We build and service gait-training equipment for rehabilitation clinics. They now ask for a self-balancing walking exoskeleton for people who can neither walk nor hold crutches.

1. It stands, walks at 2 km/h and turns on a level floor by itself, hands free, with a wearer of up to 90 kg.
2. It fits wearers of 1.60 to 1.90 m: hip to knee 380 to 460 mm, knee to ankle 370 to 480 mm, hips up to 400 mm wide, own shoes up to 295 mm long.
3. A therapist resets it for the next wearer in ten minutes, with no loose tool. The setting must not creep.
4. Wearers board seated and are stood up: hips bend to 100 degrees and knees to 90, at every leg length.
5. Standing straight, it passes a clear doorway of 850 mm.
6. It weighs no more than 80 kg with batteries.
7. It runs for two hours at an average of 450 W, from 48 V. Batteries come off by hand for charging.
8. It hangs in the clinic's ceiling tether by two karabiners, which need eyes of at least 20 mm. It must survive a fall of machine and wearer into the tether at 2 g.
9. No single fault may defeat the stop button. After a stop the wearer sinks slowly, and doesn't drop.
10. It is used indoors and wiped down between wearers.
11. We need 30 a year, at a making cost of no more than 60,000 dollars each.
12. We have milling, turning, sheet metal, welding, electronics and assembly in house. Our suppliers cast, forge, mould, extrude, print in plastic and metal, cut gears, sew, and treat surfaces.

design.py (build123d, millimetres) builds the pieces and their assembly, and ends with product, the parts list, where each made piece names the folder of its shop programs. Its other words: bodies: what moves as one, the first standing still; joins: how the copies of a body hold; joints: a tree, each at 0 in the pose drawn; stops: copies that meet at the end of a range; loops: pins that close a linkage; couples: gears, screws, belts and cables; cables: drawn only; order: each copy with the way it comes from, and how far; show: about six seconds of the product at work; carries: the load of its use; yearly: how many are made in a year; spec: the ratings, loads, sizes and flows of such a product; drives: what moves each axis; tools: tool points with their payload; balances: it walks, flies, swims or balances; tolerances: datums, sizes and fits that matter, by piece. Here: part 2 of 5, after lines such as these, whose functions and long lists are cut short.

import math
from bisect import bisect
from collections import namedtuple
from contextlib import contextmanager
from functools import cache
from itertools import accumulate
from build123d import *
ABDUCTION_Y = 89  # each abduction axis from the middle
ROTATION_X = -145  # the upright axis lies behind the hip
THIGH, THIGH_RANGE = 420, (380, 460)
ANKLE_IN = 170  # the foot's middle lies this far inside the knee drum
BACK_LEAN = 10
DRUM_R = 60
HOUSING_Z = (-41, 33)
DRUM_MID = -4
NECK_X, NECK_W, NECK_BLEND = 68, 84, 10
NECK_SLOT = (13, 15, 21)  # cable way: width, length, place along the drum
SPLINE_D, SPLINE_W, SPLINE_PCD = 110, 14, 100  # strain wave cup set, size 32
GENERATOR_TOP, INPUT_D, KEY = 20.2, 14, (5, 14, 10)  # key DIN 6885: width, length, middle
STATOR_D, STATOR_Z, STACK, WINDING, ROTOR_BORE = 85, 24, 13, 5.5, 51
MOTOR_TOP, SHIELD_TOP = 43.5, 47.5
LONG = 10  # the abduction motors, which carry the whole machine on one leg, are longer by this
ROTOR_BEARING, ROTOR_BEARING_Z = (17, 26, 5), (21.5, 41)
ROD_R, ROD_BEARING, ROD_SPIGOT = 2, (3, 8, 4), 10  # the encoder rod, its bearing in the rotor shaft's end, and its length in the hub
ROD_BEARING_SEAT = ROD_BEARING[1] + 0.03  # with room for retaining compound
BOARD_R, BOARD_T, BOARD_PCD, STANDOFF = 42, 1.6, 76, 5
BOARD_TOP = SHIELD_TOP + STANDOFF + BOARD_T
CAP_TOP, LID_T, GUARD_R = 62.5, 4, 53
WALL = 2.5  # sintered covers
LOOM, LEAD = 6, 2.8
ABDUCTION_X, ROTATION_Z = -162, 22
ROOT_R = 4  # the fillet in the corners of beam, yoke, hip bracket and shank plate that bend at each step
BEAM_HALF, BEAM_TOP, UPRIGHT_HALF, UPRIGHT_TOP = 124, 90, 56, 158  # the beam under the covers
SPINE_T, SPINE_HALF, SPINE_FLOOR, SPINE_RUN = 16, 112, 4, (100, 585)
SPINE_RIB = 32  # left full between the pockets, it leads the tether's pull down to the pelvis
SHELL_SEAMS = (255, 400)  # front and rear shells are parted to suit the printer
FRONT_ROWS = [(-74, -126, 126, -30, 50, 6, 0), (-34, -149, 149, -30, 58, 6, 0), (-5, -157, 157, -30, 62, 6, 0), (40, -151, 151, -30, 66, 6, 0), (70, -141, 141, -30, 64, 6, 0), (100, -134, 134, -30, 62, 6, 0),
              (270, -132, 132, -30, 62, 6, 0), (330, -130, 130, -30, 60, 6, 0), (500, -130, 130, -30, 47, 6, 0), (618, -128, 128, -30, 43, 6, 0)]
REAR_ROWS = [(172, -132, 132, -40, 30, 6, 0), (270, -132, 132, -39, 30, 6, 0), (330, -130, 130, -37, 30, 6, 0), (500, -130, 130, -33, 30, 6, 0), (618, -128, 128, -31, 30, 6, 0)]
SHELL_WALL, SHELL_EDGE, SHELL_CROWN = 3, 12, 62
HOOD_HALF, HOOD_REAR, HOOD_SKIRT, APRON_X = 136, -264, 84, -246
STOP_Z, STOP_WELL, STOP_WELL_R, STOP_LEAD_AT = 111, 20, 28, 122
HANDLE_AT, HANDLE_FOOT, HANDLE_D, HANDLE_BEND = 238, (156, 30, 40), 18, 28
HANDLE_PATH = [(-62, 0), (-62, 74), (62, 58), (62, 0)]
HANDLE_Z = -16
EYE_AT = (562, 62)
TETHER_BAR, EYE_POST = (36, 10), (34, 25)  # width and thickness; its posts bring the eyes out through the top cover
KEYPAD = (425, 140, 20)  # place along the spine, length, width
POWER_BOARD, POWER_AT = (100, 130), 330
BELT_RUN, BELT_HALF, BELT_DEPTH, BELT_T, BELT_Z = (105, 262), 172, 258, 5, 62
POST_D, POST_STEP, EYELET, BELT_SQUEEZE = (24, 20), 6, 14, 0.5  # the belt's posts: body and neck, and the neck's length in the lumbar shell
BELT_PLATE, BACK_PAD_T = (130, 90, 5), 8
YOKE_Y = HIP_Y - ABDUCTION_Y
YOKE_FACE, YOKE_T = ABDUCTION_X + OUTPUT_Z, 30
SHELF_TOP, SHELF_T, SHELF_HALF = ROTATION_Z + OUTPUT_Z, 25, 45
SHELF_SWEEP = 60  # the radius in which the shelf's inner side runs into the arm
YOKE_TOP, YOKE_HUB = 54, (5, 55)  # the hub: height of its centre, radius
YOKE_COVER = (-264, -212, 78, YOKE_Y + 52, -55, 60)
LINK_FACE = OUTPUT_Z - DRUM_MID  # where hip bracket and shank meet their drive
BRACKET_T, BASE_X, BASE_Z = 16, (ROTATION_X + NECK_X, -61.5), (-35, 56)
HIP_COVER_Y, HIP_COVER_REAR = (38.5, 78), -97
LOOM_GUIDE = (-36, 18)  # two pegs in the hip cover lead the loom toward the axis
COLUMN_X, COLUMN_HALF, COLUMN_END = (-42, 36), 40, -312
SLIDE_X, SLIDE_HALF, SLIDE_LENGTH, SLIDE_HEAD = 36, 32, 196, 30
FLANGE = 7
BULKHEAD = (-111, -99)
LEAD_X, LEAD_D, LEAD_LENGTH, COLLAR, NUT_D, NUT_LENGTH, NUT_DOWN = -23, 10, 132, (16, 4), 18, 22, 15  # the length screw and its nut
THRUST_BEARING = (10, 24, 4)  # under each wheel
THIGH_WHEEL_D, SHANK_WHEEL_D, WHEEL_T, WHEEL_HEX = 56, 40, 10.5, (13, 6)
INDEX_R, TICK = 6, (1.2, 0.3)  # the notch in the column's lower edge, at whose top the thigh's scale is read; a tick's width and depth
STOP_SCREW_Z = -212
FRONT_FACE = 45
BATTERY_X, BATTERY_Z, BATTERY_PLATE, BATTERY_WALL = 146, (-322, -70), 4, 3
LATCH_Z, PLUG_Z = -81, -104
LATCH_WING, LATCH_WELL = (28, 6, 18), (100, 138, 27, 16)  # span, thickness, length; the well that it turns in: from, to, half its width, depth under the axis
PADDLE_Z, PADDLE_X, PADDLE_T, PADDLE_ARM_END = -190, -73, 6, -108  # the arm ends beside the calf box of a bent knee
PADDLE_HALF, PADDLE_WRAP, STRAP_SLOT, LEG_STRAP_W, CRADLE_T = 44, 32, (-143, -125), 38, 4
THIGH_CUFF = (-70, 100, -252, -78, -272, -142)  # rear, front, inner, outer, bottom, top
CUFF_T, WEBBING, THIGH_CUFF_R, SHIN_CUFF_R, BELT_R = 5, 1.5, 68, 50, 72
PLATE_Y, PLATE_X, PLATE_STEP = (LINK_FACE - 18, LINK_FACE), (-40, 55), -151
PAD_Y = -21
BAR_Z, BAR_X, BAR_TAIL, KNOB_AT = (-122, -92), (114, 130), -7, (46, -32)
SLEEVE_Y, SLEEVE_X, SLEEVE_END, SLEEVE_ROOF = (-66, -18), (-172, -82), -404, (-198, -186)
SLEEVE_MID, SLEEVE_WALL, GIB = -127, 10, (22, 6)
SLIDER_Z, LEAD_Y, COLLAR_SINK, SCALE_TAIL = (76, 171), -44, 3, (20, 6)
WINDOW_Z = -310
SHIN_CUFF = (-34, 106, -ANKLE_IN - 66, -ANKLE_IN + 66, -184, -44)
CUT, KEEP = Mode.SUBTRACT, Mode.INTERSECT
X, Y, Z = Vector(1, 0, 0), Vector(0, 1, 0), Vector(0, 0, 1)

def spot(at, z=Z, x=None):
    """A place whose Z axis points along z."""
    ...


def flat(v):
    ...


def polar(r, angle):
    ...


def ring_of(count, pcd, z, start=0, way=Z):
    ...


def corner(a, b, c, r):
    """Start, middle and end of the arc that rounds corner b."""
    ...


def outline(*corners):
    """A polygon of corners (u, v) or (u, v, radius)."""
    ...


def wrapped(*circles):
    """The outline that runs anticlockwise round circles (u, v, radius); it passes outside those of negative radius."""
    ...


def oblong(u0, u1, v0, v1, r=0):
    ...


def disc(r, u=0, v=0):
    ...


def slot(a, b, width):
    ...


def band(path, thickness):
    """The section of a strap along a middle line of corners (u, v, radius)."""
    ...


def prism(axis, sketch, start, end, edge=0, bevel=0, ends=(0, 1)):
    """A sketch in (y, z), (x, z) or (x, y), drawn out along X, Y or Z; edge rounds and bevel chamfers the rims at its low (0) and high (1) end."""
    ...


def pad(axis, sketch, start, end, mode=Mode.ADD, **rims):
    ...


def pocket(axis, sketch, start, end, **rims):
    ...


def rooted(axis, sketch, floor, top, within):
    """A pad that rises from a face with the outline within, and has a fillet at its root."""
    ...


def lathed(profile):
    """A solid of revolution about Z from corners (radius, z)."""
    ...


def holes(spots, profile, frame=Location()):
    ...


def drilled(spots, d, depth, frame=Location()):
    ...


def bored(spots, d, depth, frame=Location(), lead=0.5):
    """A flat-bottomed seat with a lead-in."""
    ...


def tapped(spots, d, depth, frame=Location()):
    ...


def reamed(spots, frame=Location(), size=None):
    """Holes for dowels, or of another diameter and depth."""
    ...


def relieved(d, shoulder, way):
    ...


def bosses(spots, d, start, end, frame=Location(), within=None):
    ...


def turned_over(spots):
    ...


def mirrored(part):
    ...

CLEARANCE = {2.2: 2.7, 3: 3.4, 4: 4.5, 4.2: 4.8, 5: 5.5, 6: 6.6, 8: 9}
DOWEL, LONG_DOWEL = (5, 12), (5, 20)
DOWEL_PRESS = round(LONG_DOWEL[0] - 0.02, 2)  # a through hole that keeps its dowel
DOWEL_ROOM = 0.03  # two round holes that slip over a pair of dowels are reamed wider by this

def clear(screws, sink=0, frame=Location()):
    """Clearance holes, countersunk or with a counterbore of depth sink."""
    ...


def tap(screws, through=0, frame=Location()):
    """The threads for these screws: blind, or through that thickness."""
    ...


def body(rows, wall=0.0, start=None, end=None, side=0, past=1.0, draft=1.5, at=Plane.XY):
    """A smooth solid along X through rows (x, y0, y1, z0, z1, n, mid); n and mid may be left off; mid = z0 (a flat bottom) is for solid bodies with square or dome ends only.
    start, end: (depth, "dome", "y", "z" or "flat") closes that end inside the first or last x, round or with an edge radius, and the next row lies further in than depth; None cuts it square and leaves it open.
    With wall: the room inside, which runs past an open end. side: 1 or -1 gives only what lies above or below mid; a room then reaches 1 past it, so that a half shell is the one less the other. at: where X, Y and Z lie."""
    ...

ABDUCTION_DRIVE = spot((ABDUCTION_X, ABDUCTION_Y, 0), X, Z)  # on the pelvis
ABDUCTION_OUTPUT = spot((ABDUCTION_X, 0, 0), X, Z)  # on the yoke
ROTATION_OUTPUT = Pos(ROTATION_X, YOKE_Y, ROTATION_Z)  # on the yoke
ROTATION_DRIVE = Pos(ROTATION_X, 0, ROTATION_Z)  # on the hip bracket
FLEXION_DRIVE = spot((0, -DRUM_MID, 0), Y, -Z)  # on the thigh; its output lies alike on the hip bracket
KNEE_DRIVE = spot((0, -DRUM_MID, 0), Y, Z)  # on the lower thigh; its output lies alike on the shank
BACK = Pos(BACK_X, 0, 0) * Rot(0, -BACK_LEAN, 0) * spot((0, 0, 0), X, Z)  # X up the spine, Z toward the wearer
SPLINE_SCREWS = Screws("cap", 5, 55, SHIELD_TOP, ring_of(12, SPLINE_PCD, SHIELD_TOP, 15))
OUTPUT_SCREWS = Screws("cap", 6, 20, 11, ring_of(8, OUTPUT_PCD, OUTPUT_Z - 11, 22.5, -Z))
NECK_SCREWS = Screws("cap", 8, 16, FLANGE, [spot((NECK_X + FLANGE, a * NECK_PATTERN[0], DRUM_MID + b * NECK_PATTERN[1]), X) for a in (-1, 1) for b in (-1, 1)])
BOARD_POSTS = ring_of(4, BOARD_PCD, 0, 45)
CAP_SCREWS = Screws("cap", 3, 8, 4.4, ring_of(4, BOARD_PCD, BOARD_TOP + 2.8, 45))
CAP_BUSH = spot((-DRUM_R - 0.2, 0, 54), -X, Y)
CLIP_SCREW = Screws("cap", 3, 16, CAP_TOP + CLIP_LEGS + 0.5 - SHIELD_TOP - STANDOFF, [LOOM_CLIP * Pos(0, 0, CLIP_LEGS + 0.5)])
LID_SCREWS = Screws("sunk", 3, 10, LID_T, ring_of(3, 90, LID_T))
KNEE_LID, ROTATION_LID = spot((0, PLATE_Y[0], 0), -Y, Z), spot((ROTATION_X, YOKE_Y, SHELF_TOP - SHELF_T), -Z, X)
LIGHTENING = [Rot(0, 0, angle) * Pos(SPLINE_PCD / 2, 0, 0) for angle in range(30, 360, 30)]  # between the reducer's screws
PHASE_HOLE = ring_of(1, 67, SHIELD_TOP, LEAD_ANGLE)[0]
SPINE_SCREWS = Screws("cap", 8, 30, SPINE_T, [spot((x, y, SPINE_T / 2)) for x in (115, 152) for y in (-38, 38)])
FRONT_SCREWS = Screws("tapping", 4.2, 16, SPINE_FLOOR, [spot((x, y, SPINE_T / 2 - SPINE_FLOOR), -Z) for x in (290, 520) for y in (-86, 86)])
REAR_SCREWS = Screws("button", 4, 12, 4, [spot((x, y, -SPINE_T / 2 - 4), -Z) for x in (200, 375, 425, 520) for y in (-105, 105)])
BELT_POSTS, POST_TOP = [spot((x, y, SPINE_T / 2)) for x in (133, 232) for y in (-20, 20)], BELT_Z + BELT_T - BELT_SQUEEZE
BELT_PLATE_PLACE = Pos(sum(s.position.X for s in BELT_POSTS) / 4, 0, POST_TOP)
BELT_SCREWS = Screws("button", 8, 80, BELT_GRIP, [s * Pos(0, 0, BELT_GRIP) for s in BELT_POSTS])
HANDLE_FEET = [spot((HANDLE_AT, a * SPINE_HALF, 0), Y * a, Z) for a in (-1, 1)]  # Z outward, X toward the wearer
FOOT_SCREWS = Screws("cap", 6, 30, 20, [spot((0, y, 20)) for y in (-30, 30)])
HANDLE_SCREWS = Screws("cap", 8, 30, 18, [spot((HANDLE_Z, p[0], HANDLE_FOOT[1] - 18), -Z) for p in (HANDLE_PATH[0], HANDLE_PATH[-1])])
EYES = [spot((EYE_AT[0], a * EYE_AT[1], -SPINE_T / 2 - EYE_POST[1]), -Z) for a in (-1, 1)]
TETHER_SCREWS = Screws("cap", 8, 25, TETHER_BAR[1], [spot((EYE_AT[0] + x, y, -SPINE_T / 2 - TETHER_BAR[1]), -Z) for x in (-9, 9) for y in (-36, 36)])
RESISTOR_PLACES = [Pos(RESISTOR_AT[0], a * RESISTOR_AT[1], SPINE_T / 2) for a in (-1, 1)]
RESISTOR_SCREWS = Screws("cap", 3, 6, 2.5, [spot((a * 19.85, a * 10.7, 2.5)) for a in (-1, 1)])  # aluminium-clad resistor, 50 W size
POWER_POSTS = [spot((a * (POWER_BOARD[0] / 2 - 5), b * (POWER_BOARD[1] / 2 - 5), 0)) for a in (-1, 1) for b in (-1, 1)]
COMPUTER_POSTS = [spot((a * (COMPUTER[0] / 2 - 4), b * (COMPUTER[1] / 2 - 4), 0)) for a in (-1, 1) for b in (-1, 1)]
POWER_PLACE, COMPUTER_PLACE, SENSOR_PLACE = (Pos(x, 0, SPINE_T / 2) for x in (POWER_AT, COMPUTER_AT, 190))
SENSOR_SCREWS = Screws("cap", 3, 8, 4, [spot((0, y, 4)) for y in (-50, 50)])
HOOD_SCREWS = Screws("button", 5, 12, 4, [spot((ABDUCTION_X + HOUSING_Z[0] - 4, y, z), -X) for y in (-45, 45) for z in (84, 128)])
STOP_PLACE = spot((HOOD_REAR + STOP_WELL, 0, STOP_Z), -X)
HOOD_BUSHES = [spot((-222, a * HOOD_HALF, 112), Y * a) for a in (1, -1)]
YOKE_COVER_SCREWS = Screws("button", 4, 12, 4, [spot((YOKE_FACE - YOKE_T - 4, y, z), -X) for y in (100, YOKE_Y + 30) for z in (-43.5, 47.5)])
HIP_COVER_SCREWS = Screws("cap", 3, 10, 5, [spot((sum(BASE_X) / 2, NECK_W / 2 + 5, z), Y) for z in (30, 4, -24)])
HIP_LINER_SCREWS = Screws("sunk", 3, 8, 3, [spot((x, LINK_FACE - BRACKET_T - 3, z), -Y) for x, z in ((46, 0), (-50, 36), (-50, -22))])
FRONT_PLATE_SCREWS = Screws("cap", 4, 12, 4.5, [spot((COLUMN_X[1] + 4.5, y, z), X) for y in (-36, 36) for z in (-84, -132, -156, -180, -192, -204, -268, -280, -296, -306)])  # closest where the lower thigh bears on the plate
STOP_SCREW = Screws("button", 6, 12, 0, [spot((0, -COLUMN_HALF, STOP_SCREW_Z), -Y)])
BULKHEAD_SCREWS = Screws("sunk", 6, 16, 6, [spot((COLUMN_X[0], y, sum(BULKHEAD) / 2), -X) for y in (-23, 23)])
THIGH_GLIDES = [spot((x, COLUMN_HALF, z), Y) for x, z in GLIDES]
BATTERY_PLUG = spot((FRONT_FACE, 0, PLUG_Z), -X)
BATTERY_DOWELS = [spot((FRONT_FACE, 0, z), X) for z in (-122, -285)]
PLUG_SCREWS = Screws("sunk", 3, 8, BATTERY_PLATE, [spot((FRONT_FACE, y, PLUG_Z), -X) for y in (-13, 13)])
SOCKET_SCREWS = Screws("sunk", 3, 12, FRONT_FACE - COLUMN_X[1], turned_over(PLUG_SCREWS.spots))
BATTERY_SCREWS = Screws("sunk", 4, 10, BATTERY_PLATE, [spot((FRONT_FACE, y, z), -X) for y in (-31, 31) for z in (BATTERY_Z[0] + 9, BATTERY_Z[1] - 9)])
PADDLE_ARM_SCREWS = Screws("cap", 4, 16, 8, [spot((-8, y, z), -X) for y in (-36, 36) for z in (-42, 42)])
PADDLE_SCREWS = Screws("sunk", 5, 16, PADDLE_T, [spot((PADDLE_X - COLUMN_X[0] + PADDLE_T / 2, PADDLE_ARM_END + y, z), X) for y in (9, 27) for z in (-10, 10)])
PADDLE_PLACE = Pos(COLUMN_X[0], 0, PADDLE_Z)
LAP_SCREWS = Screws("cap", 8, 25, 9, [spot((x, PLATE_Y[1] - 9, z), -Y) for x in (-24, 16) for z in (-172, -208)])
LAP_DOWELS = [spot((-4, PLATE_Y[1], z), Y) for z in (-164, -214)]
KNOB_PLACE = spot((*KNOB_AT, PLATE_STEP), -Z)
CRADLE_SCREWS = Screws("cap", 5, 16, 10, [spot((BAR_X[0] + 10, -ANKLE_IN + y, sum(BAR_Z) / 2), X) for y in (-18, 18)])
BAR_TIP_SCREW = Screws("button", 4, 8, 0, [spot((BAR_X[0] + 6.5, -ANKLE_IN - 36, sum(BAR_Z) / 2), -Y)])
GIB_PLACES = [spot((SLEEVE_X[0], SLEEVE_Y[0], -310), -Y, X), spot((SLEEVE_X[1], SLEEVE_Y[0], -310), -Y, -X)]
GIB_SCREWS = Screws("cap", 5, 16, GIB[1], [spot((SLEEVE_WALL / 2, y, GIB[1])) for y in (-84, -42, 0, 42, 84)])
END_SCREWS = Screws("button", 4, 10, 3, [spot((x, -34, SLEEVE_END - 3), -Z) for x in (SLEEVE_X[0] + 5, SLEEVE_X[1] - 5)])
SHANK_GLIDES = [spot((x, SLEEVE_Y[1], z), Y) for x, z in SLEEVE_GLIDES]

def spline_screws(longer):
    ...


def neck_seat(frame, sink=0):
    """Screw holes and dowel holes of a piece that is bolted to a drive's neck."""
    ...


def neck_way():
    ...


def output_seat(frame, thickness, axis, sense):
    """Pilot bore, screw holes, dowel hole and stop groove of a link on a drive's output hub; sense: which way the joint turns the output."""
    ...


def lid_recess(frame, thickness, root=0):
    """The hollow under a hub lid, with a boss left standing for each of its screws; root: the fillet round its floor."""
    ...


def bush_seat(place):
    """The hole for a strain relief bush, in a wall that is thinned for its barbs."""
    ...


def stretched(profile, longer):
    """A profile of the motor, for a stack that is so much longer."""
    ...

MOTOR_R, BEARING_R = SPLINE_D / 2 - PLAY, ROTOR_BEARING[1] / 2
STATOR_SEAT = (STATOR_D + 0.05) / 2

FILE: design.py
MOTOR_HOUSING = [(11.5, 20.5), (17, 20.5), (17, 14.8), (41.5, 14.8), (41.5, SPLINE_W), (MOTOR_R - 0.5, SPLINE_W), (MOTOR_R, SPLINE_W + 0.5), (MOTOR_R, MOTOR_TOP - 0.5), (MOTOR_R - 0.5, MOTOR_TOP),
                 (STATOR_SEAT + 0.5, MOTOR_TOP), (STATOR_SEAT, MOTOR_TOP - 0.5), (STATOR_SEAT, 27), (BEARING_R + 0.5, 27), (BEARING_R, 26.5), (BEARING_R, ROTOR_BEARING_Z[0]), (11.5, ROTOR_BEARING_Z[0])]


def wire_notch():
    return oblong(46, DRUM_R + 10, -NECK_SLOT[0] / 2, NECK_SLOT[0] / 2, 5.5)


@cache
def make_motor_housing(longer=0):
    with BuildPart() as part:
        add(lathed(stretched(MOTOR_HOUSING, longer)))
        pocket("Z", disc(STATOR_SEAT) - disc(21), STATOR_Z, 27)
        pocket("Z", disc(41.3) - disc(21), 17.5, STATOR_Z)  # room for the end windings
        pocket("Z", wire_notch(), SPLINE_W, MOTOR_TOP + longer)
        drilled(LIGHTENING, 8, 26 + longer, Pos(0, 0, MOTOR_TOP + longer))
        clear(spline_screws(longer))
    return part.part


def make_long_motor_housing():
    return make_motor_housing(LONG)


SHIELD_LOW, SHIELD_SEAT, END_FLOAT = ROTOR_BEARING_Z[1], ROTOR_BEARING_Z[1] + ROTOR_BEARING[2], 0.15
END_SHIELD = [(BEARING_R + 0.5, SHIELD_LOW), (42, SHIELD_LOW), (42.5, SHIELD_LOW + 0.5), (42.5, MOTOR_TOP), (MOTOR_R, MOTOR_TOP), (MOTOR_R, SHIELD_TOP - 0.3), (MOTOR_R - 0.3, SHIELD_TOP),
              (11.5, SHIELD_TOP), (11.5, SHIELD_SEAT + END_FLOAT), (BEARING_R, SHIELD_SEAT + END_FLOAT), (BEARING_R, SHIELD_LOW + 0.5)]


@cache
def make_end_shield():
    with BuildPart() as part:
        add(lathed(END_SHIELD))
        pocket("Z", disc(41) - disc(18), SHIELD_LOW, MOTOR_TOP)
        pocket("Z", wire_notch(), MOTOR_TOP, SHIELD_TOP)
        clear(SPLINE_SCREWS)
        drilled(BOARD_POSTS, 3, SHIELD_TOP - MOTOR_TOP, Pos(0, 0, SHIELD_TOP))
        drilled([PHASE_HOLE], 14, SHIELD_TOP - MOTOR_TOP)  # passes the motor's plugs
    return part.part


INPUT_R, JOURNAL_R, ROTOR_R, ROTOR_TOP = INPUT_D / 2, (ROTOR_BEARING[0] + 0.01) / 2, (ROTOR_BORE - 0.04) / 2, STATOR_Z + STACK + 2  # the journals are ground to m5
LOWER_SEAT = ROTOR_BEARING_Z[0] + ROTOR_BEARING[2]
ROTOR_SHAFT = [(2.5, -5), (INPUT_R - 0.7, -5), (INPUT_R, -4.3), (INPUT_R, GENERATOR_TOP), (JOURNAL_R - 0.3, GENERATOR_TOP), (JOURNAL_R, GENERATOR_TOP + 0.3), (JOURNAL_R, LOWER_SEAT), (9.8, LOWER_SEAT), (9.8, 28),
               (ROTOR_R - 0.5, 28), (ROTOR_R, 28.5), (ROTOR_R, ROTOR_TOP), (27, ROTOR_TOP), (27, ROTOR_TOP + 1), (9.8, ROTOR_TOP + 1), (9.8, SHIELD_LOW), (JOURNAL_R, SHIELD_LOW), (JOURNAL_R, SHIELD_SEAT - 0.3),
               (JOURNAL_R - 0.3, SHIELD_SEAT), (2.5, SHIELD_SEAT)]


def key_outline():
    width, length, z = KEY
    return slot((0, z - (length - width) / 2), (0, z + (length - width) / 2), width)


@cache
def make_rotor_shaft(longer=0):
    with BuildPart() as part:
        add(lathed(stretched(ROTOR_SHAFT, longer)))
        drilled(ring_of(6, 35, ROTOR_TOP + 1 + longer), 10, 12 + longer)
        bored([spot((0, 0, SHIELD_SEAT + longer))], ROD_BEARING_SEAT, ROD_BEARING[2], lead=0.3)
        pocket("Y", key_outline(), INPUT_R - 3, INPUT_R + 1)
    return part.part


def make_long_rotor_shaft():
    return make_rotor_shaft(LONG)


def board_bosses():
    bosses(BOARD_POSTS, 7.4, BOARD_TOP, CAP_TOP - 1)
    bosses(BOARD_POSTS, 10, BOARD_TOP + 1.5, CAP_TOP - 1)


@cache
def make_drive_cap():
    """Its skirt stands on the gear housing and is centred on the motor, so that knocks pass the board by."""
    rim = HOUSING_Z[1]
    with BuildPart() as part:
        pad("Z", disc(DRUM_R), rim, CAP_TOP, edge=8, ends=[1])
        pocket("Z", disc(DRUM_R - WALL), rim + 6, CAP_TOP - 2, edge=5.5, ends=[1])
        bored([spot((0, 0, rim), -Z)], SPLINE_D + 0.4, 6, lead=1)
        board_bosses()
        clear(CAP_SCREWS, 10)
        add(CAP_BUSH * prism("Z", oblong(-8.5, 8.5, -7.5, 7.5, 4), -6.5, 0) - prism("Z", disc(DRUM_R - WALL), 0, CAP_TOP - 2, edge=5.5, ends=[1]))
        bush_seat(CAP_BUSH)
    return part.part


@cache
def make_board_guard():
    """Keeps the loom off the hip flexion drive's board, which turns under it; the loom goes down to its plugs through the notch."""
    with BuildPart() as part:
        pad("Z", disc(GUARD_R), CAP_TOP - 2, CAP_TOP, edge=1.2, ends=[1])
        pocket("Z", Rot(0, 0, -26) * oblong(BOARD_R + 1, DRUM_R, -9, 13, 4), CAP_TOP - 2, CAP_TOP)
        board_bosses()
        clear(CAP_SCREWS._replace(spots=CAP_SCREWS.spots[:-1]), 10)
        clear(CLIP_SCREW)
    return part.part


@cache
def make_hub_lid():
    with BuildPart() as part:
        pad("Z", disc(DRUM_R - 1), 0, LID_T, edge=3, ends=[1])
        pocket("Z", disc(38), 0, LID_T - 2)
        clear(LID_SCREWS)
    return part.part


@cache
def make_servo_board():
    with BuildPart() as part:
        pad("Z", disc(BOARD_R), 0, BOARD_T)
        drilled(BOARD_POSTS, 3.2, BOARD_T, Pos(0, 0, BOARD_T))
    return part.part


# ================================================================ pelvis and back
def on_back(x, z):
    """Pelvis coordinates (x, z) of a point of the back's frame."""
    p = (BACK * Pos(x, 0, z)).position
    return p.X, p.Z


@cache
def make_pelvis_beam():
    """Joins the two abduction drives, and carries the spine on a leaning face with a ledge."""
    rear, front = (ABDUCTION_X + z for z in HOUSING_Z)
    lip, root, top = on_back(SPINE_RUN[0], SPINE_T / 2), on_back(SPINE_RUN[0], -SPINE_T / 2), on_back(UPRIGHT_TOP + 4, -SPINE_T / 2)
    foot, height = UPRIGHT_HALF + ROOT_R, BEAM_TOP + ROOT_R
    with BuildPart() as part:
        pad("Z", oblong(rear, front, -BEAM_HALF, BEAM_HALF, 8), NECK_X, BEAM_TOP)
        pad("Y", outline((rear, BEAM_TOP), (lip[0], BEAM_TOP), lip, root, top, (rear, top[1])), -UPRIGHT_HALF, UPRIGHT_HALF)
        pad("X", oblong(-foot, foot, BEAM_TOP, height) - [disc(ROOT_R, y, height) for y in (-foot, foot)], rear, lip[0])
        pocket("X", oblong(-28, 28, BEAM_TOP + 12, UPRIGHT_TOP - 10, 8), rear, front)
        for y, half in ((-ABDUCTION_Y, 15), (0, 52), (ABDUCTION_Y, 15)):
            pocket("Z", oblong(rear + 8, front - 8, y - half, y + half, 9), NECK_X, BEAM_TOP - 8)
        for y in (0, -2 * ABDUCTION_Y):
            neck_seat(Pos(0, y, 0) * ABDUCTION_DRIVE, height - NECK_X - FLANGE)
        tap(SPINE_SCREWS, frame=BACK)
        tap(HOOD_SCREWS)
    return part.part


@cache
def make_spine():
    low, high = SPINE_RUN
    half = [(low, UPRIGHT_HALF, 4), (180, UPRIGHT_HALF, 12), (180, SPINE_HALF, 8), (545, SPINE_HALF, 40), (high, 76, 20)]
    with BuildPart() as part:
        pad("Z", outline(*half, *((x, -y, r) for x, y, r in half[::-1])), -SPINE_T / 2, SPINE_T / 2)
        for x0, x1 in ((252, 356), (364, 446), (454, 540)):
            for side in (-1, 1):
                pocket("Z", oblong(x0, x1, side * SPINE_RIB / 2, side * 96, 9), -SPINE_T / 2, SPINE_T / 2 - SPINE_FLOOR)
                pocket("Z", oblong(x0 + 10, x1 - 10, side * SPINE_RIB / 2, side * 50, 9), -SPINE_T / 2, SPINE_T / 2)
        drilled([spot((STOP_LEAD_AT, 0, SPINE_T / 2))], 16, SPINE_T)
        for side in (-1, 1):
            pocket("Z", oblong(196, 240, side * 56, side * 84, 9), -SPINE_T / 2, SPINE_T / 2)  # cable ways
            tap(FOOT_SCREWS, frame=HANDLE_FEET[side > 0])
        clear(SPINE_SCREWS)
        clear(FRONT_SCREWS)
        tap(REAR_SCREWS)
        tap(BELT_SCREWS, SPINE_T)
        tap(SENSOR_SCREWS, frame=SENSOR_PLACE)
        tap(TETHER_SCREWS, SPINE_T)
        for place in RESISTOR_PLACES:
            tap(RESISTOR_SCREWS, SPINE_FLOOR, place)
        drilled(POWER_POSTS, 3, SPINE_T, POWER_PLACE)
        drilled(COMPUTER_POSTS, 3, SPINE_T, COMPUTER_PLACE)
    return part.part


@cache
def make_tether_bar():
    (x, y), (width, thick) = EYE_AT, TETHER_BAR
    with BuildPart() as part:
        pad("Z", slot((x, -y), (x, y), width), -SPINE_T / 2 - thick, -SPINE_T / 2)
        bosses(EYES, EYE_POST[0], -EYE_POST[1], 0)
        drilled(EYES, 10, EYE_POST[1])
        clear(TETHER_SCREWS)
    return part.part


POST_SHOULDER, POST_NECK, POST_LENGTH = (z - SPINE_T / 2 for z in (BELT_Z - POST_STEP, BELT_Z, POST_TOP))
BELT_POST = [(4.25, 0), (POST_D[0] / 2 - 0.5, 0), (POST_D[0] / 2, 0.5), (POST_D[0] / 2, POST_SHOULDER), (POST_D[1] / 2, POST_SHOULDER), (POST_D[1] / 2, POST_NECK - 0.5), (POST_D[1] / 2 - 0.5, POST_NECK),
             (EYELET / 2, POST_NECK), (EYELET / 2, POST_LENGTH - 0.5), (EYELET / 2 - 0.5, POST_LENGTH), (4.25, POST_LENGTH)]


@cache
def make_belt_post():
    """Its screw holds it tight between spine and belt plate, so that the post takes the wearer's weight, and neither the screw nor the shell is bent."""
    with BuildPart() as part:
        add(lathed(BELT_POST))
    return part.part


def belt_plate_outline(hole):
    length, width, _ = BELT_PLATE
    return oblong(-length / 2, length / 2, -width / 2, width / 2, 14) - [disc(hole / 2, *flat(s.position - BELT_PLATE_PLACE.position)) for s in BELT_POSTS]


@cache
def make_belt_plate():
    """Clamps the belt against the lumbar shell."""
    with BuildPart() as part:
        pad("Z", belt_plate_outline(CLEARANCE[BELT_SCREWS.d]) - oblong(-32, 32, -26, 26, 12), 0, BELT_PLATE[2])
    return part.part


@cache
def make_back_pad():
    with BuildPart() as part:
        pad("Z", belt_plate_outline(18), 0, BACK_PAD_T)
    return part.part


def handle_ways():
    length, height, depth = HANDLE_FOOT
    for side in (-1, 1):
        pocket("Y", oblong(HANDLE_AT - length / 2 - 1, HANDLE_AT + length / 2 + 1, HANDLE_Z - 14, HANDLE_Z + depth - 12, 6), side * (SPINE_HALF - 1), side * 170)

@cache
def front_shell():
    ends = dict(start=(SHELL_EDGE, "flat"), end=(SHELL_CROWN, "z"), side=1)
    skin = body(FRONT_ROWS, SHELL_WALL / 2, **ends)
    with BuildPart() as part:
        add(body(FRONT_ROWS, **ends))
        add(body(FRONT_ROWS, SHELL_WALL, **ends), mode=CUT)
        bosses(FRONT_SCREWS.spots, 11, -80, -SPINE_FLOOR, within=skin)
        bosses(BELT_POSTS, POST_D[0] + 4, POST_SHOULDER, POST_LENGTH, within=skin)
        drilled([s * Pos(0, 0, -SPINE_FLOOR) for s in FRONT_SCREWS.spots], 3.4, 15)
        drilled(turned_over(BELT_POSTS), POST_D[1] + 0.4, POST_LENGTH)
        for side in (-1, 1):
            x, length, width = KEYPAD
            pad("Y", oblong(x - length / 2 - 3, x + length / 2 + 3, 2, width + 6, 6), side * 127.8, side * 131)
            drilled([spot((x, side * 131, 14), Y * side)], 6, 8)
            pocket("Z", slot((599, side * 34), (584, side * 74), 13), 10, 70)
        handle_ways()
    return part.part


@cache
def rear_shell():
    ends = dict(end=(SHELL_CROWN, "z"), side=-1)
    skin = body(REAR_ROWS, SHELL_WALL / 2, **ends)
    with BuildPart() as part:
        add(body(REAR_ROWS, **ends))
        add(body(REAR_ROWS, SHELL_WALL, **ends), mode=CUT)
        bosses(REAR_SCREWS.spots, 13, -REAR_SCREWS.grip, 50, within=skin)
        clear(REAR_SCREWS, 50)
        holes(EYES, [(EYE_POST[0] / 2 + 0.5, 10), (EYE_POST[0] / 2 + 0.5, -10)])
        handle_ways()
    return part.part


def length_of(shell, x0, x1):
    with BuildPart() as part:
        add(shell)
        pad("X", oblong(-200, 200, -100, 100), x0 + 0.15, x1 - 0.15, KEEP)
    return part.part


def make_lumbar_shell():
    return length_of(front_shell(), -100, SHELL_SEAMS[0])


def make_shoulder_shell():
    return length_of(front_shell(), SHELL_SEAMS[0], 700)


def make_service_cover():
    return length_of(rear_shell(), 0, SHELL_SEAMS[1])


def make_top_cover():
    return length_of(rear_shell(), SHELL_SEAMS[1], 700)


@cache
def make_pelvis_cover():
    def side_view(t):
        top = lambda x: on_back(REAR_ROWS[0][0] - 0.3 - t, 0)[1] + (x - on_back(REAR_ROWS[0][0] - 0.3 - t, 0)[0]) * math.tan(math.radians(BACK_LEAN))
        return outline((-100, t - 68, 16), (-100, top(-100), 16), (HOOD_REAR + t, top(HOOD_REAR + t), 16 - t), (HOOD_REAR + t, 76 - t, 4 + t), (t - 293, 68 - t, 16 - t), (t - 293, t - 68, 30 - t))

    with BuildPart() as part:
        pad("Y", side_view(0), -HOOD_HALF, HOOD_HALF, edge=12)
        pocket("Y", side_view(SHELL_WALL), SHELL_WALL - HOOD_HALF, HOOD_HALF - SHELL_WALL, edge=12 - SHELL_WALL)
        pocket("Y", oblong(APRON_X, 0, -120, HOOD_SKIRT, 10), -200, 200)
        add(BACK * prism("Z", oblong(0, 300, -200, 200), -0.2, 200), mode=CUT)
        add(BACK * prism("Z", oblong(152, 180, -150, 150), -34, 0), mode=CUT)
        bosses(HOOD_SCREWS.spots, 15, -HOOD_SCREWS.grip, HOOD_SCREWS.spots[0].position.X - HOOD_REAR - 1)
        clear(HOOD_SCREWS, 100)
        bosses([STOP_PLACE], 2 * (STOP_WELL_R + SHELL_WALL), -SHELL_WALL, STOP_WELL - 1)
        holes([STOP_PLACE], [(STOP_WELL_R, STOP_WELL + 1), (STOP_WELL_R, 0), (8.1, 0), (8.1, -SHELL_WALL)])
        for place in HOOD_BUSHES:
            bush_seat(place)
    return part.part


@cache
def make_handle_foot():
    length, height, depth = HANDLE_FOOT
    with BuildPart() as part:
        pad("Z", oblong(HANDLE_Z - 13, HANDLE_Z + depth - 13, -length / 2, length / 2, 6), 0, height, bevel=1.5, ends=[1])
        for y0, y1 in ((-52, -38.5), (-21, 21), (38.5, 52)):
            pocket("Z", oblong(HANDLE_Z - 8, HANDLE_Z + depth - 18, y0, y1, 6), 0, height - 4)
        clear(FOOT_SCREWS, height - FOOT_SCREWS.grip)
        clear(HANDLE_SCREWS, height - HANDLE_SCREWS.grip)
    return part.part


@cache
def make_handle():
    p = [Vector(0, y, z) for y, z in HANDLE_PATH]
    bends = [corner(*p[k:k + 3], HANDLE_BEND) for k in (0, 1)]
    with BuildPart() as part:
        with BuildLine() as line:
            for start, bend in zip((p[0], bends[0][2]), bends):
                Line(start, bend[0])
                ThreePointArc(*bend)
            Line(bends[1][2], p[3])
        sweep(disc(HANDLE_D / 2, 0, p[0].Y), line.wire())
        tapped([spot(q, -Z) for q in (p[0], p[3])], 8, 15)
    return part.part


@cache
def make_power_board():
    with BuildPart() as part:
        pad("Z", oblong(-POWER_BOARD[0] / 2, POWER_BOARD[0] / 2, -POWER_BOARD[1] / 2, POWER_BOARD[1] / 2), 0, BOARD_T)
        drilled(POWER_POSTS, 3.2, BOARD_T, Pos(0, 0, BOARD_T))
    return part.part


# ================================================================ hip
@cache
def make_left_yoke():
    """Swings on the abduction drive, and carries the rotation drive's output on its shelf."""
    rear, bottom = YOKE_FACE - YOKE_T, SHELF_TOP - SHELF_T
    end, flank = YOKE_Y + SHELF_HALF, SHELF_HALF + 12
    blend = ROTATION_X - math.sqrt((DRUM_R + 12) ** 2 - flank ** 2)
    root = YOKE_Y - math.sqrt((DRUM_R + SHELF_SWEEP) ** 2 - (YOKE_FACE + SHELF_SWEEP - ROTATION_X) ** 2)
    hollow = math.sqrt((YOKE_HUB[1] + 20) ** 2 - (YOKE_TOP + 20 - YOKE_HUB[0]) ** 2)
    with BuildPart() as part:
        pad("X", wrapped((0, *YOKE_HUB), (end - 8, bottom + 8, 8), (end - 8, YOKE_TOP - 8, 8), (hollow, YOKE_TOP + 20, -20)), rear, YOKE_FACE)
        pad("Z", wrapped((ROTATION_X, YOKE_Y, DRUM_R), (blend, YOKE_Y + flank, -12), (YOKE_FACE - 1, end, 0), (YOKE_FACE - 1, root, 0), (YOKE_FACE + SHELF_SWEEP, root, -SHELF_SWEEP)), bottom, SHELF_TOP)
        pad("X", oblong(YOKE_Y, end, bottom, SHELF_TOP), rear, YOKE_FACE)
        for y0, y1 in ((46, 134), (150, end - 10)):
            pocket("X", oblong(y0, y1, bottom + 13, YOKE_TOP - 13, 9), rear, YOKE_FACE - 7)
        pocket("X", disc(38), rear, YOKE_FACE - OUTPUT_SCREWS.grip)
        lid_recess(ROTATION_LID, SHELF_T, ROOT_R)
        output_seat(ABDUCTION_OUTPUT, OUTPUT_SCREWS.grip, "hip abduction", 1)
        output_seat(ROTATION_OUTPUT, OUTPUT_SCREWS.grip, "hip rotation", -1)
        tap(YOKE_COVER_SCREWS)
    return part.part


def make_right_yoke():
    return mirrored(make_left_yoke())


@cache
def make_left_yoke_cover():
    x0, x1, y0, y1, z0, z1 = YOKE_COVER
    with BuildPart() as part:
        pad("X", oblong(y0, y1, z0, z1, 13), x0, x1, edge=11, ends=[0])
        pocket("X", oblong(y0 + WALL, y1 - WALL, z0 + WALL, z1 - WALL, 13 - WALL), x0 + WALL, x1, edge=11 - WALL, ends=[0])
        pocket("X", oblong(y0 - 1, YOKE_Y + SHELF_HALF + 0.5, SHELF_TOP - SHELF_T - 0.5, YOKE_TOP + 0.5), YOKE_FACE - YOKE_T - 0.5, x1)
        bosses(YOKE_COVER_SCREWS.spots, 13, -YOKE_COVER_SCREWS.grip, YOKE_COVER_SCREWS.spots[0].position.X - x0 - 1)
        clear(YOKE_COVER_SCREWS, 30)
    return part.part


def make_right_yoke_cover():
    return mirrored(make_left_yoke_cover())


def hip_side(grow=0, rear=BASE_X[0], r=6):
    return wrapped((0, 0, DRUM_R + grow), (rear + r, BASE_Z[1] + grow - r, r), (rear + r, BASE_Z[0] - grow + r, r))


@cache
def make_left_hip_bracket():
    """Bolts to the rotation drive's neck, and reaches forward inside the hip drum to its output."""
    with BuildPart() as part:
        pad("Y", hip_side(), LINK_FACE - BRACKET_T, LINK_FACE)
        rooted("Y", oblong(*BASE_X, *BASE_Z, 6), LINK_FACE, NECK_W / 2, hip_side())
        pocket("X", oblong(-7, NECK_W, 41, 50, 4), BASE_X[0], BASE_X[0] + 11)  # cable way to the hip cover
        neck_seat(ROTATION_DRIVE, BASE_X[1] - BASE_X[0] - FLANGE)
        output_seat(FLEXION_DRIVE, BRACKET_T, "hip flexion", 1)
        tap(HIP_COVER_SCREWS)
        tap(HIP_LINER_SCREWS)
    return part.part


def make_right_hip_bracket():
    return mirrored(make_left_hip_bracket())


@cache
def make_left_hip_cover():
    inner, outer = HIP_COVER_Y
    with BuildPart() as part:
        pad("Y", hip_side(3, HIP_COVER_REAR, 20), inner, outer, edge=15, ends=[1])
        pocket("Y", hip_side(3 - WALL, HIP_COVER_REAR + WALL, 20 - WALL), inner, outer - WALL, edge=15 - WALL, ends=[1])
        pocket("Y", oblong(-120, BASE_X[1] + 0.5, -80, 80), inner, NECK_W / 2 + 0.2)
        bosses(HIP_COVER_SCREWS.spots, 10, -HIP_COVER_SCREWS.grip, outer - HIP_COVER_SCREWS.spots[0].position.Y - 1.5)
        clear(HIP_COVER_SCREWS, 40)
        for side in (-1, 1):
            peg = Vector(LOOM_GUIDE) + Z.cross(Vector(LOOM_GUIDE).normalized()) * side * (LOOM / 2 + 3.3)
            pad("Y", disc(3, *flat(peg)), CAP_TOP - DRUM_MID + 1.2, outer - 1)
    return part.part


def make_right_hip_cover():
    return mirrored(make_left_hip_cover())


@cache
def make_left_hip_liner():
    with BuildPart() as part:
        pad("Y", hip_side(), LINK_FACE - BRACKET_T - 3, LINK_FACE - BRACKET_T, edge=2, ends=[0])
        pocket("Y", disc(37), LINK_FACE - BRACKET_T - 1.4, LINK_FACE)  # over the screws' heads
        clear(HIP_LINER_SCREWS)
    return part.part


def make_right_hip_liner():
    return mirrored(make_left_hip_liner())


HIP_PAD = [(0, 2, 80), (-44, 52, 28), (-44, -40, 28)]


@cache
def make_hip_pad():
    with BuildPart() as part:
        pad("Z", wrapped(*HIP_PAD), 0, 8)
    return part.part


# ================================================================ thigh
@cache
def make_left_thigh_column():
    """A channel that opens forward; the lower thigh slides in it on the length screw."""
    top, (rear, front) = -NECK_X, COLUMN_X
    with BuildPart() as part:
        pad("X", oblong(-COLUMN_HALF, COLUMN_HALF, COLUMN_END, top), rear, front, bevel=2, ends=[0])
        pocket("X", oblong(-SLIDE_HALF, SLIDE_HALF, COLUMN_END - 20, top - FLANGE, 8.5), -SLIDE_X, front)
        pocket("X", oblong(-27, 27, BULKHEAD[0] + JOURNAL - 1.5, BULKHEAD[0] + JOURNAL + WHEEL_T + 1.5, 3.5), rear, -SLIDE_X)  # the thumb wheel's window
        pocket("Y", disc(INDEX_R, 0, COLUMN_END), SLIDE_HALF, COLUMN_HALF)
        add(FLEXION_DRIVE * prism("X", neck_way(), NECK_X, NECK_X + FLANGE + 3), mode=CUT)
        neck_seat(FLEXION_DRIVE)
        clear(BULKHEAD_SCREWS)
        tap(FRONT_PLATE_SCREWS)
        tap(PADDLE_ARM_SCREWS, frame=PADDLE_PLACE)
        tap(STOP_SCREW, COLUMN_HALF - SLIDE_HALF)
        drilled(THIGH_GLIDES, 8, COLUMN_HALF - SLIDE_HALF)
    return part.part


def make_right_thigh_column():
    return mirrored(make_left_thigh_column())


@cache
def make_front_plate():
    with BuildPart() as part:
        pad("X", oblong(-COLUMN_HALF, COLUMN_HALF, COLUMN_END, -NECK_X), COLUMN_X[1], FRONT_FACE)
        for side in (-1, 1):
            pocket("X", oblong(side * 31, side * 50, COLUMN_END, -NECK_X), COLUMN_X[1] + FRONT_PLATE_SCREWS.grip, FRONT_FACE)
        pocket("X", oblong(-22, 22, -268, -135, 7), COLUMN_X[1] + 4, FRONT_FACE)
        clear(FRONT_PLATE_SCREWS)
        drilled(BATTERY_DOWELS, DOWEL_PRESS, FRONT_FACE - COLUMN_X[1])
        clear(SOCKET_SCREWS)
        drilled([spot((FRONT_FACE, 0, LATCH_Z), X)], 6, FRONT_FACE - COLUMN_X[1])
        drilled([spot((FRONT_FACE, 0, PLUG_Z), X)], 16.5, FRONT_FACE - COLUMN_X[1])
    return part.part


@cache
def make_screw_block():
    with BuildPart() as part:
        pad("Z", oblong(-SLIDE_X, -8, -30, 30, 2), *BULKHEAD)
        bored([spot((LEAD_X, 0, BULKHEAD[0]), -Z)], LEAD_D, BULKHEAD[1] - BULKHEAD[0], lead=0.3)
        tap(BULKHEAD_SCREWS)
    return part.part


JOURNAL = BULKHEAD[1] - BULKHEAD[0] + THRUST_BEARING[2] + 0.1
LENGTH_SCREW = [(0, -COLLAR[1] - LEAD_LENGTH), (4, -COLLAR[1] - LEAD_LENGTH), (LEAD_D / 2, 1 - COLLAR[1] - LEAD_LENGTH), (LEAD_D / 2, -COLLAR[1]), (COLLAR[0] / 2, -COLLAR[1]), (COLLAR[0] / 2, 0),
                (LEAD_D / 2 - 0.04, 0), (LEAD_D / 2 - 0.04, JOURNAL), (4, JOURNAL), (4, JOURNAL + 10.2), (3.2, JOURNAL + 11), (0, JOURNAL + 11)]


@cache
def make_length_screw():
    """M10 locks itself, so a leg stays at the length that it is set to."""
    with BuildPart() as part:
        add(lathed(LENGTH_SCREW))
        relieved(8, JOURNAL, 1)
    return part.part


WHEEL_SET = spot((16, 0, WHEEL_T / 2), X)


def fluted_wheel(d, flutes):
    pad("Z", disc(d / 2) - [disc(4.5, *polar(d / 2 + 2.5, 360 * (k + 0.5) / flutes)) for k in range(flutes)], 0, WHEEL_T)
    holes([WHEEL_SET], [(2.5, d / 2), (2.5, 0), (2, 0), (2, -WHEEL_SET.position.X)])


@cache
def make_thumb_wheel():
    """Stands 9 out of the column's rear face."""
    with BuildPart() as part:
        fluted_wheel(THIGH_WHEEL_D, 16)
        drilled([spot((0, 0, WHEEL_T))], 8, WHEEL_T)
    return part.part


@cache
def make_shank_wheel():
    """Stands above the slide housing; its hexagon takes a socket for a long run."""
    flats, height = WHEEL_HEX
    with BuildPart() as part:
        fluted_wheel(SHANK_WHEEL_D, 12)
        pad("Z", hexagon(flats), WHEEL_T, WHEEL_T + height)
        drilled([spot((0, 0, WHEEL_T + height))], 8, WHEEL_T + height)
    return part.part


NUT_R = (NUT_D - 0.06) / 2
BARREL_NUT = [(0, -NUT_LENGTH / 2), (NUT_R - 0.5, -NUT_LENGTH / 2), (NUT_R, 0.5 - NUT_LENGTH / 2), (NUT_R, NUT_LENGTH / 2 - 0.5), (NUT_R - 0.5, NUT_LENGTH / 2), (0, NUT_LENGTH / 2)]


@cache
def make_barrel_nut():
    with BuildPart() as part:
        add(lathed(BARREL_NUT))
        drilled([spot((NUT_D / 2, 0, 0), X)], LEAD_D, NUT_D)
    return part.part


SLIDE_TOP = NECK_X + SLIDE_LENGTH


LOOM_HOLE = spot((8, 0, SLIDE_TOP))


def ticks(x, lengths, read_at, face):
    """A scale on a face across Y, with a long tick at every 10."""
    for length in range(lengths[0], lengths[1] + 1, 5):
        half = 2 if length % 10 else 5
        pocket("Y", slot((x - half, length + read_at), (x + half, length + read_at), TICK[0]), face - math.copysign(TICK[1], face), face)


@cache
def make_lower_thigh():
    x, y = SLIDE_X - 0.05, SLIDE_HALF - 0.05
    with BuildPart() as part:
        pad("X", oblong(-y, y, NECK_X, SLIDE_TOP), -x, x, bevel=1)
        pocket("X", oblong(-28, 28, NECK_X + FLANGE, SLIDE_TOP - SLIDE_HEAD, 6.5), -x, 31)
        stop = [(0, length + STOP_SCREW_Z + end) for length, end in zip(THIGH_RANGE, (0.5, -0.5))]
        for side in (-1, 1):
            pocket("Y", slot(*stop, 7), side * (y - 6), side * y)
            ticks(0, THIGH_RANGE, COLUMN_END + INDEX_R, side * y)
        for side in (0, 180):  # it serves both legs
            add(Rot(0, 0, side) * KNEE_DRIVE * prism("X", neck_way(), NECK_X, NECK_X + FLANGE + 14), mode=CUT)
        neck_seat(KNEE_DRIVE)
        drilled([spot((s.position.X, s.position.Y, SLIDE_TOP)) for s in (KNEE_DRIVE * s for s in NECK_SCREWS.spots)], 10, SLIDE_HEAD)  # for the driver
        drilled([spot((LEAD_X, 0, SLIDE_TOP))], LEAD_D + 0.5, SLIDE_HEAD)
        bored([LOOM_HOLE], 16, SLIDE_HEAD)
        bored([spot((-x, 0, SLIDE_TOP - NUT_DOWN), -X)], NUT_D, x + LEAD_X + NUT_LENGTH / 2 + 0.1)
    return part.part


@cache
def make_battery_case():
    (low, high), rear, w = BATTERY_Z, FRONT_FACE + BATTERY_PLATE, BATTERY_WALL
    x0, x1, half, depth = LATCH_WELL

    def plan(t):
        y, x = COLUMN_HALF - t, BATTERY_X - t
        return outline((rear, -y), (x - 7, -y, 3), (x, 7 - y, 3), (x, y - 7, 3), (x - 7, y, 3), (rear, y))

    with BuildPart() as part:
        pad("Z", plan(0), low, high, bevel=1.5)
        pocket("Z", plan(w), low + w, high - w)
        pad("X", oblong(-11 - w, 11 + w, LATCH_Z - 10 - w, high - 1, 4), rear, BATTERY_X - 1)
        pad("X", oblong(-half - w, half + w, LATCH_Z - depth - w, high - 1, 2), x0 - w, x1 + w)
        pocket("X", oblong(-11, 11, LATCH_Z - 10, high + 10, 4), rear, BATTERY_X)  # the latch lies in this channel
        pocket("X", oblong(-half, half, LATCH_Z - depth, high + 10, 8), x0, x1)
        for s in BATTERY_SCREWS.spots:
            pad("X", oblong(s.position.Y - 7, s.position.Y + 7, s.position.Z - 7, s.position.Z + 7, 3), rear, rear + 14)
        drilled([s * Pos(0, 0, -BATTERY_PLATE) for s in BATTERY_SCREWS.spots], 5, 9)
    return part.part


@cache
def make_battery_plate():
    with BuildPart() as part:
        pad("X", oblong(-COLUMN_HALF, COLUMN_HALF, *BATTERY_Z, 3), FRONT_FACE, FRONT_FACE + BATTERY_PLATE)
        clear(BATTERY_SCREWS)
        clear(PLUG_SCREWS)
        drilled(turned_over(BATTERY_DOWELS), LONG_DOWEL[0] + 0.2, BATTERY_PLATE)
        drilled([spot((FRONT_FACE, 0, LATCH_Z), -X)], CLEARANCE[6], BATTERY_PLATE)
        drilled([BATTERY_PLUG], 16.5, BATTERY_PLATE)
    return part.part


LATCH_HEAD = LATCH_WELL[0] + 3 - FRONT_FACE - BATTERY_PLATE
LATCH_END = LATCH_HEAD + LATCH_WING[2]
BATTERY_LATCH = [(0, -13), (2.3, -13), (3, -12.3), (3, 0), (6, 0), (6, LATCH_HEAD), (LATCH_WING[0] / 2 - 2, LATCH_HEAD), (LATCH_WING[0] / 2, LATCH_HEAD + 2), (LATCH_WING[0] / 2, LATCH_END - 3), (LATCH_WING[0] / 2 - 3, LATCH_END), (0, LATCH_END)]


@cache
def make_battery_latch():
    with BuildPart() as part:
        add(lathed(BATTERY_LATCH))
        for side in (-1, 1):  # what is left of the head is a wing for finger and thumb
            pocket("Z", oblong(side * LATCH_WING[1] / 2, side * 20, -20, 20), LATCH_HEAD - 0.5, LATCH_END)
    return part.part


@cache
def make_paddle_arm():
    reach = PADDLE_X - COLUMN_X[0] - PADDLE_T / 2
    with BuildPart() as part:
        pad("X", oblong(-42, 42, -52, 52, 8), -8, 0)
        pad("Z", outline((-8, 2), (reach - 12, 2, 24), (reach - 12, PADDLE_ARM_END, 3), (reach, PADDLE_ARM_END, 3), (reach, -22, 12), (-8, -22, 8.5), (-8, -34), (-4, -34), (-4, 2)), -18, 18)
        pocket("X", oblong(PADDLE_ARM_END + 38, 30, -12, 12, 8.5), reach - 12, reach - 8)  # leaves a rib at each edge
        clear(PADDLE_ARM_SCREWS)
        tap(PADDLE_SCREWS, 12)
    return part.part


PADDLE_START, PADDLE_STRAIGHT = THIGH_CUFF[3] + 6, THIGH_CUFF[2] + THIGH_CUFF_R  # along Y: its outer end, and where it begins to curve round the thigh
PADDLE_R, PADDLE_LEAD_OUT = THIGH_CUFF_R + PADDLE_T / 2, 22
PADDLE_TIP = Pos(PADDLE_X - COLUMN_X[0] + PADDLE_R, PADDLE_STRAIGHT, 0) * Rot(0, 0, PADDLE_WRAP) * spot((-PADDLE_R, 0, 0), X, -Y)  # its straight end, with X along it


def paddle_tip():
    return outline((0, -PADDLE_HALF), (PADDLE_LEAD_OUT, -PADDLE_HALF, 20), (PADDLE_LEAD_OUT, PADDLE_HALF, 20), (0, PADDLE_HALF))


def strap_slot():
    return oblong(*STRAP_SLOT, -LEG_STRAP_W / 2 - 2, LEG_STRAP_W / 2 + 2, 2)


@cache
def make_thigh_paddle():
    """Rolled from plate. Symmetric about its middle height, so one shape serves both legs."""
    x, t = PADDLE_X - COLUMN_X[0], PADDLE_T / 2
    with BuildPart() as part:
        pad("X", outline((PADDLE_START, -PADDLE_HALF, 6), (PADDLE_START, PADDLE_HALF, 6), (PADDLE_STRAIGHT, PADDLE_HALF), (PADDLE_STRAIGHT, -PADDLE_HALF)), x - t, x + t)
        curve = Pos(0, PADDLE_STRAIGHT, 0) * Plane.XZ.location * oblong(x - t, x + t, -PADDLE_HALF, PADDLE_HALF)
        add(Solid.revolve(curve, PADDLE_WRAP, Axis((x + PADDLE_R, PADDLE_STRAIGHT, 0), Z)))
        add(PADDLE_TIP * prism("Z", paddle_tip(), -t, t))
        pocket("X", strap_slot(), x - t, x + t)
        clear(PADDLE_SCREWS)
    return part.part


# ================================================================ shank
@cache
def make_left_shank_plate():
    (rear, front), low = PLATE_X, LAP_SCREWS.spots[1].position.Z - 16
    blend = math.sqrt((DRUM_R + 20) ** 2 - (rear - 20) ** 2)
    side = wrapped((0, 0, DRUM_R), (rear - 20, -blend, -20), (rear + 10, low + 10, 10), (20, low + 10, 10), (37, PLATE_STEP - 7, -7), (front - 4, PLATE_STEP + 4, 4))
    with BuildPart() as part:
        pad("Y", side, *PLATE_Y, bevel=1, ends=[0])
        rooted("Y", wrapped((rear + 3, -79, 3), (rear + 3, PLATE_STEP + 3, 3), (front - 4, PLATE_STEP + 4, 4), (front - 3, -43, 3), (0, 0, -DRUM_R - 3), (-13, -66, 3)), PLATE_Y[1], PAD_Y, side)
        pocket("Y", oblong(BAR_TAIL, 80, *BAR_Z, 3.2), PLATE_Y[1], PAD_Y)  # pushed home, the bar has its hole over the knob's pin
        for z in (BAR_Z[0] + 3.2, BAR_Z[1] - 3.2):  # reliefs for its tail's corners
            pocket("Y", slot((BAR_TAIL, z), (BAR_TAIL + 10, z), 6.4), PLATE_Y[1], PAD_Y)
        lid_recess(KNEE_LID, PLATE_Y[1] - PLATE_Y[0])
        output_seat(KNEE_DRIVE, OUTPUT_SCREWS.grip, "knee", 1)
        clear(LAP_SCREWS, 9)
        reamed(LAP_DOWELS)
        pocket("Y", oblong(rear + 9, 28, PLATE_STEP + 7, -68, 10.5), PLATE_Y[0], PLATE_Y[1] - 7)
        drilled([KNOB_PLACE], 10, BAR_Z[0] - PLATE_STEP)
    return part.part


def make_right_shank_plate():
    return mirrored(make_left_shank_plate())


@cache
def make_shin_bar():
    """Lies in the shank plate's slot, locked by the knob's pin, and comes off by hand to let the wearer in. Symmetric about its middle height."""
    (inner, outer), half, tip = BAR_X, (BAR_Z[1] - BAR_Z[0]) / 2 - 0.1, BAR_TIP_SCREW.spots[0].position.Y
    level = Pos(0, 0, -sum(BAR_Z) / 2)
    with BuildPart() as part:
        pad("Z", outline((BAR_TAIL, PLATE_Y[1]), (inner, PLATE_Y[1], 42), (inner, tip, 3), (outer, tip, 6), (outer, PAD_Y + 2, 56), (BAR_TAIL, PAD_Y + 2, 4)), -half, half, bevel=2)
        clear(CRADLE_SCREWS, outer - inner - CRADLE_SCREWS.grip, level)
        tap(BAR_TIP_SCREW, frame=level)
        drilled([spot((*KNOB_AT, half))], 8.1, 2 * half)
    return part.part


KNOB_PIN = [(0, -38), (11, -38), (12.5, -36.5), (12.5, -29), (9, -25.5), (9, -8), (7, -5), (7, 0), (5, 0), (5, 26.5), (4, 27.5), (4, 39), (3, 44), (0, 44)]  # its cone draws the bar home


@cache
def make_bar_knob():
    with BuildPart() as part:
        add(lathed(KNOB_PIN))
        relieved(10, 0, 1)
    return part.part


@cache
def make_shin_cradle():
    """Drawn about the middle of its seat on the shin bar's inner face."""
    rear, front, inner, outer, low, high = SHIN_CUFF
    t = CRADLE_T / 2
    half, x = (outer - inner) / 2 + t, front - BAR_X[0] + t
    with BuildPart() as part:
        pad("Z", band([(x - 56, half), (x, half, SHIN_CUFF_R + t), (x, -half, SHIN_CUFF_R + t), (x - 56, -half)], CRADLE_T), -60, 60)
        pad("Y", oblong(x - 54, 60, -58, 54, 22), -100, 100, KEEP)
        pad("X", oblong(-26, 26, -14, 14, 5), x, 0)
        drilled([spot((0, s.position.Y + ANKLE_IN, 0), X) for s in CRADLE_SCREWS.spots], 6, 8)
    return part.part

@cache
def make_left_slide_housing():
    """Reaches back from the shank plate round the calf; the slider runs in its channel."""
    (rear, front), (inner, outer) = SLEEVE_X, SLEEVE_Y
    with BuildPart() as part:
        pad("Y", outline((30, PLATE_STEP - 0.2, 3), (-40, PLATE_STEP - 0.2, 2), (-50, -160, 12), (rear, -193, 5), (rear, SLEEVE_END), (front, SLEEVE_END), (front, -272, 14), (30, -234, 26)), inner, outer, bevel=2, ends=[1])
        pocket("Y", oblong(PLATE_X[0] - 1, 60, -290, -120, 9), inner, PLATE_Y[1])
        pocket("Y", oblong(SLEEVE_X[1], 60, PLATE_STEP - ROOT_R - 0.5, -120), inner, PLATE_Y[1] + ROOT_R)  # clears the shank plate's fillet
        pocket("Y", oblong(rear + SLEEVE_WALL, front - SLEEVE_WALL, SLEEVE_END - 20, SLEEVE_ROOF[0], 6.5), inner, outer - 6)
        pocket("Y", oblong(SLEEVE_MID - 28, SLEEVE_MID + 28, SLEEVE_ROOF[1], -120, 6.5), inner, outer - 4)  # for the thumb wheel
        pocket("Y", outline((-77, -262, 7), (-48, -252, 7), (-48, -170, 7), (-77, -178, 7)), inner, outer - 6)
        pocket("Y", slot((SLEEVE_MID, WINDOW_Z - 8), (SLEEVE_MID, WINDOW_Z + 8), 22), outer - 3, outer)
        pocket("Y", slot((SLEEVE_MID, WINDOW_Z - 6), (SLEEVE_MID, WINDOW_Z + 6), 12), outer - 6, outer)
        bored([spot((SLEEVE_MID, LEAD_Y, SLEEVE_ROOF[1]))], LEAD_D, SLEEVE_ROOF[1] - SLEEVE_ROOF[0], lead=0.3)
        tap(LAP_SCREWS)
        reamed(turned_over(LAP_DOWELS), size=(DOWEL[0] + DOWEL_ROOM, DOWEL[1] / 2 + 0.5))
        for place in GIB_PLACES:
            tap(GIB_SCREWS, frame=place)
        tap(END_SCREWS)
        drilled(SHANK_GLIDES, 8, 6)
    return part.part


def make_right_slide_housing():
    return mirrored(make_left_slide_housing())


@cache
def make_gib():
    with BuildPart() as part:
        pad("Z", oblong(0, GIB[0], -94, 94, 3), 0, GIB[1])
        clear(GIB_SCREWS)
    return part.part


@cache
def make_slide_stop():
    with BuildPart() as part:
        pad("Z", oblong(*SLEEVE_X, -50, SLEEVE_Y[1], 3), SLEEVE_END - 3, SLEEVE_END)
        pocket("Z", oblong(SLEEVE_MID - SCALE_TAIL[0] / 2 - 1, SLEEVE_MID + SCALE_TAIL[0] / 2 + 1, SLEEVE_Y[1] - 7 - SCALE_TAIL[1], SLEEVE_Y[1] - 5, 1), SLEEVE_END - 3, SLEEVE_END)  # passes the scale's tail
        clear(END_SCREWS)
    return part.part


SLIDER_Y = (SLEEVE_Y[0] + ANKLE_IN + 0.05, SLEEVE_Y[1] - 6 + ANKLE_IN - 0.05)
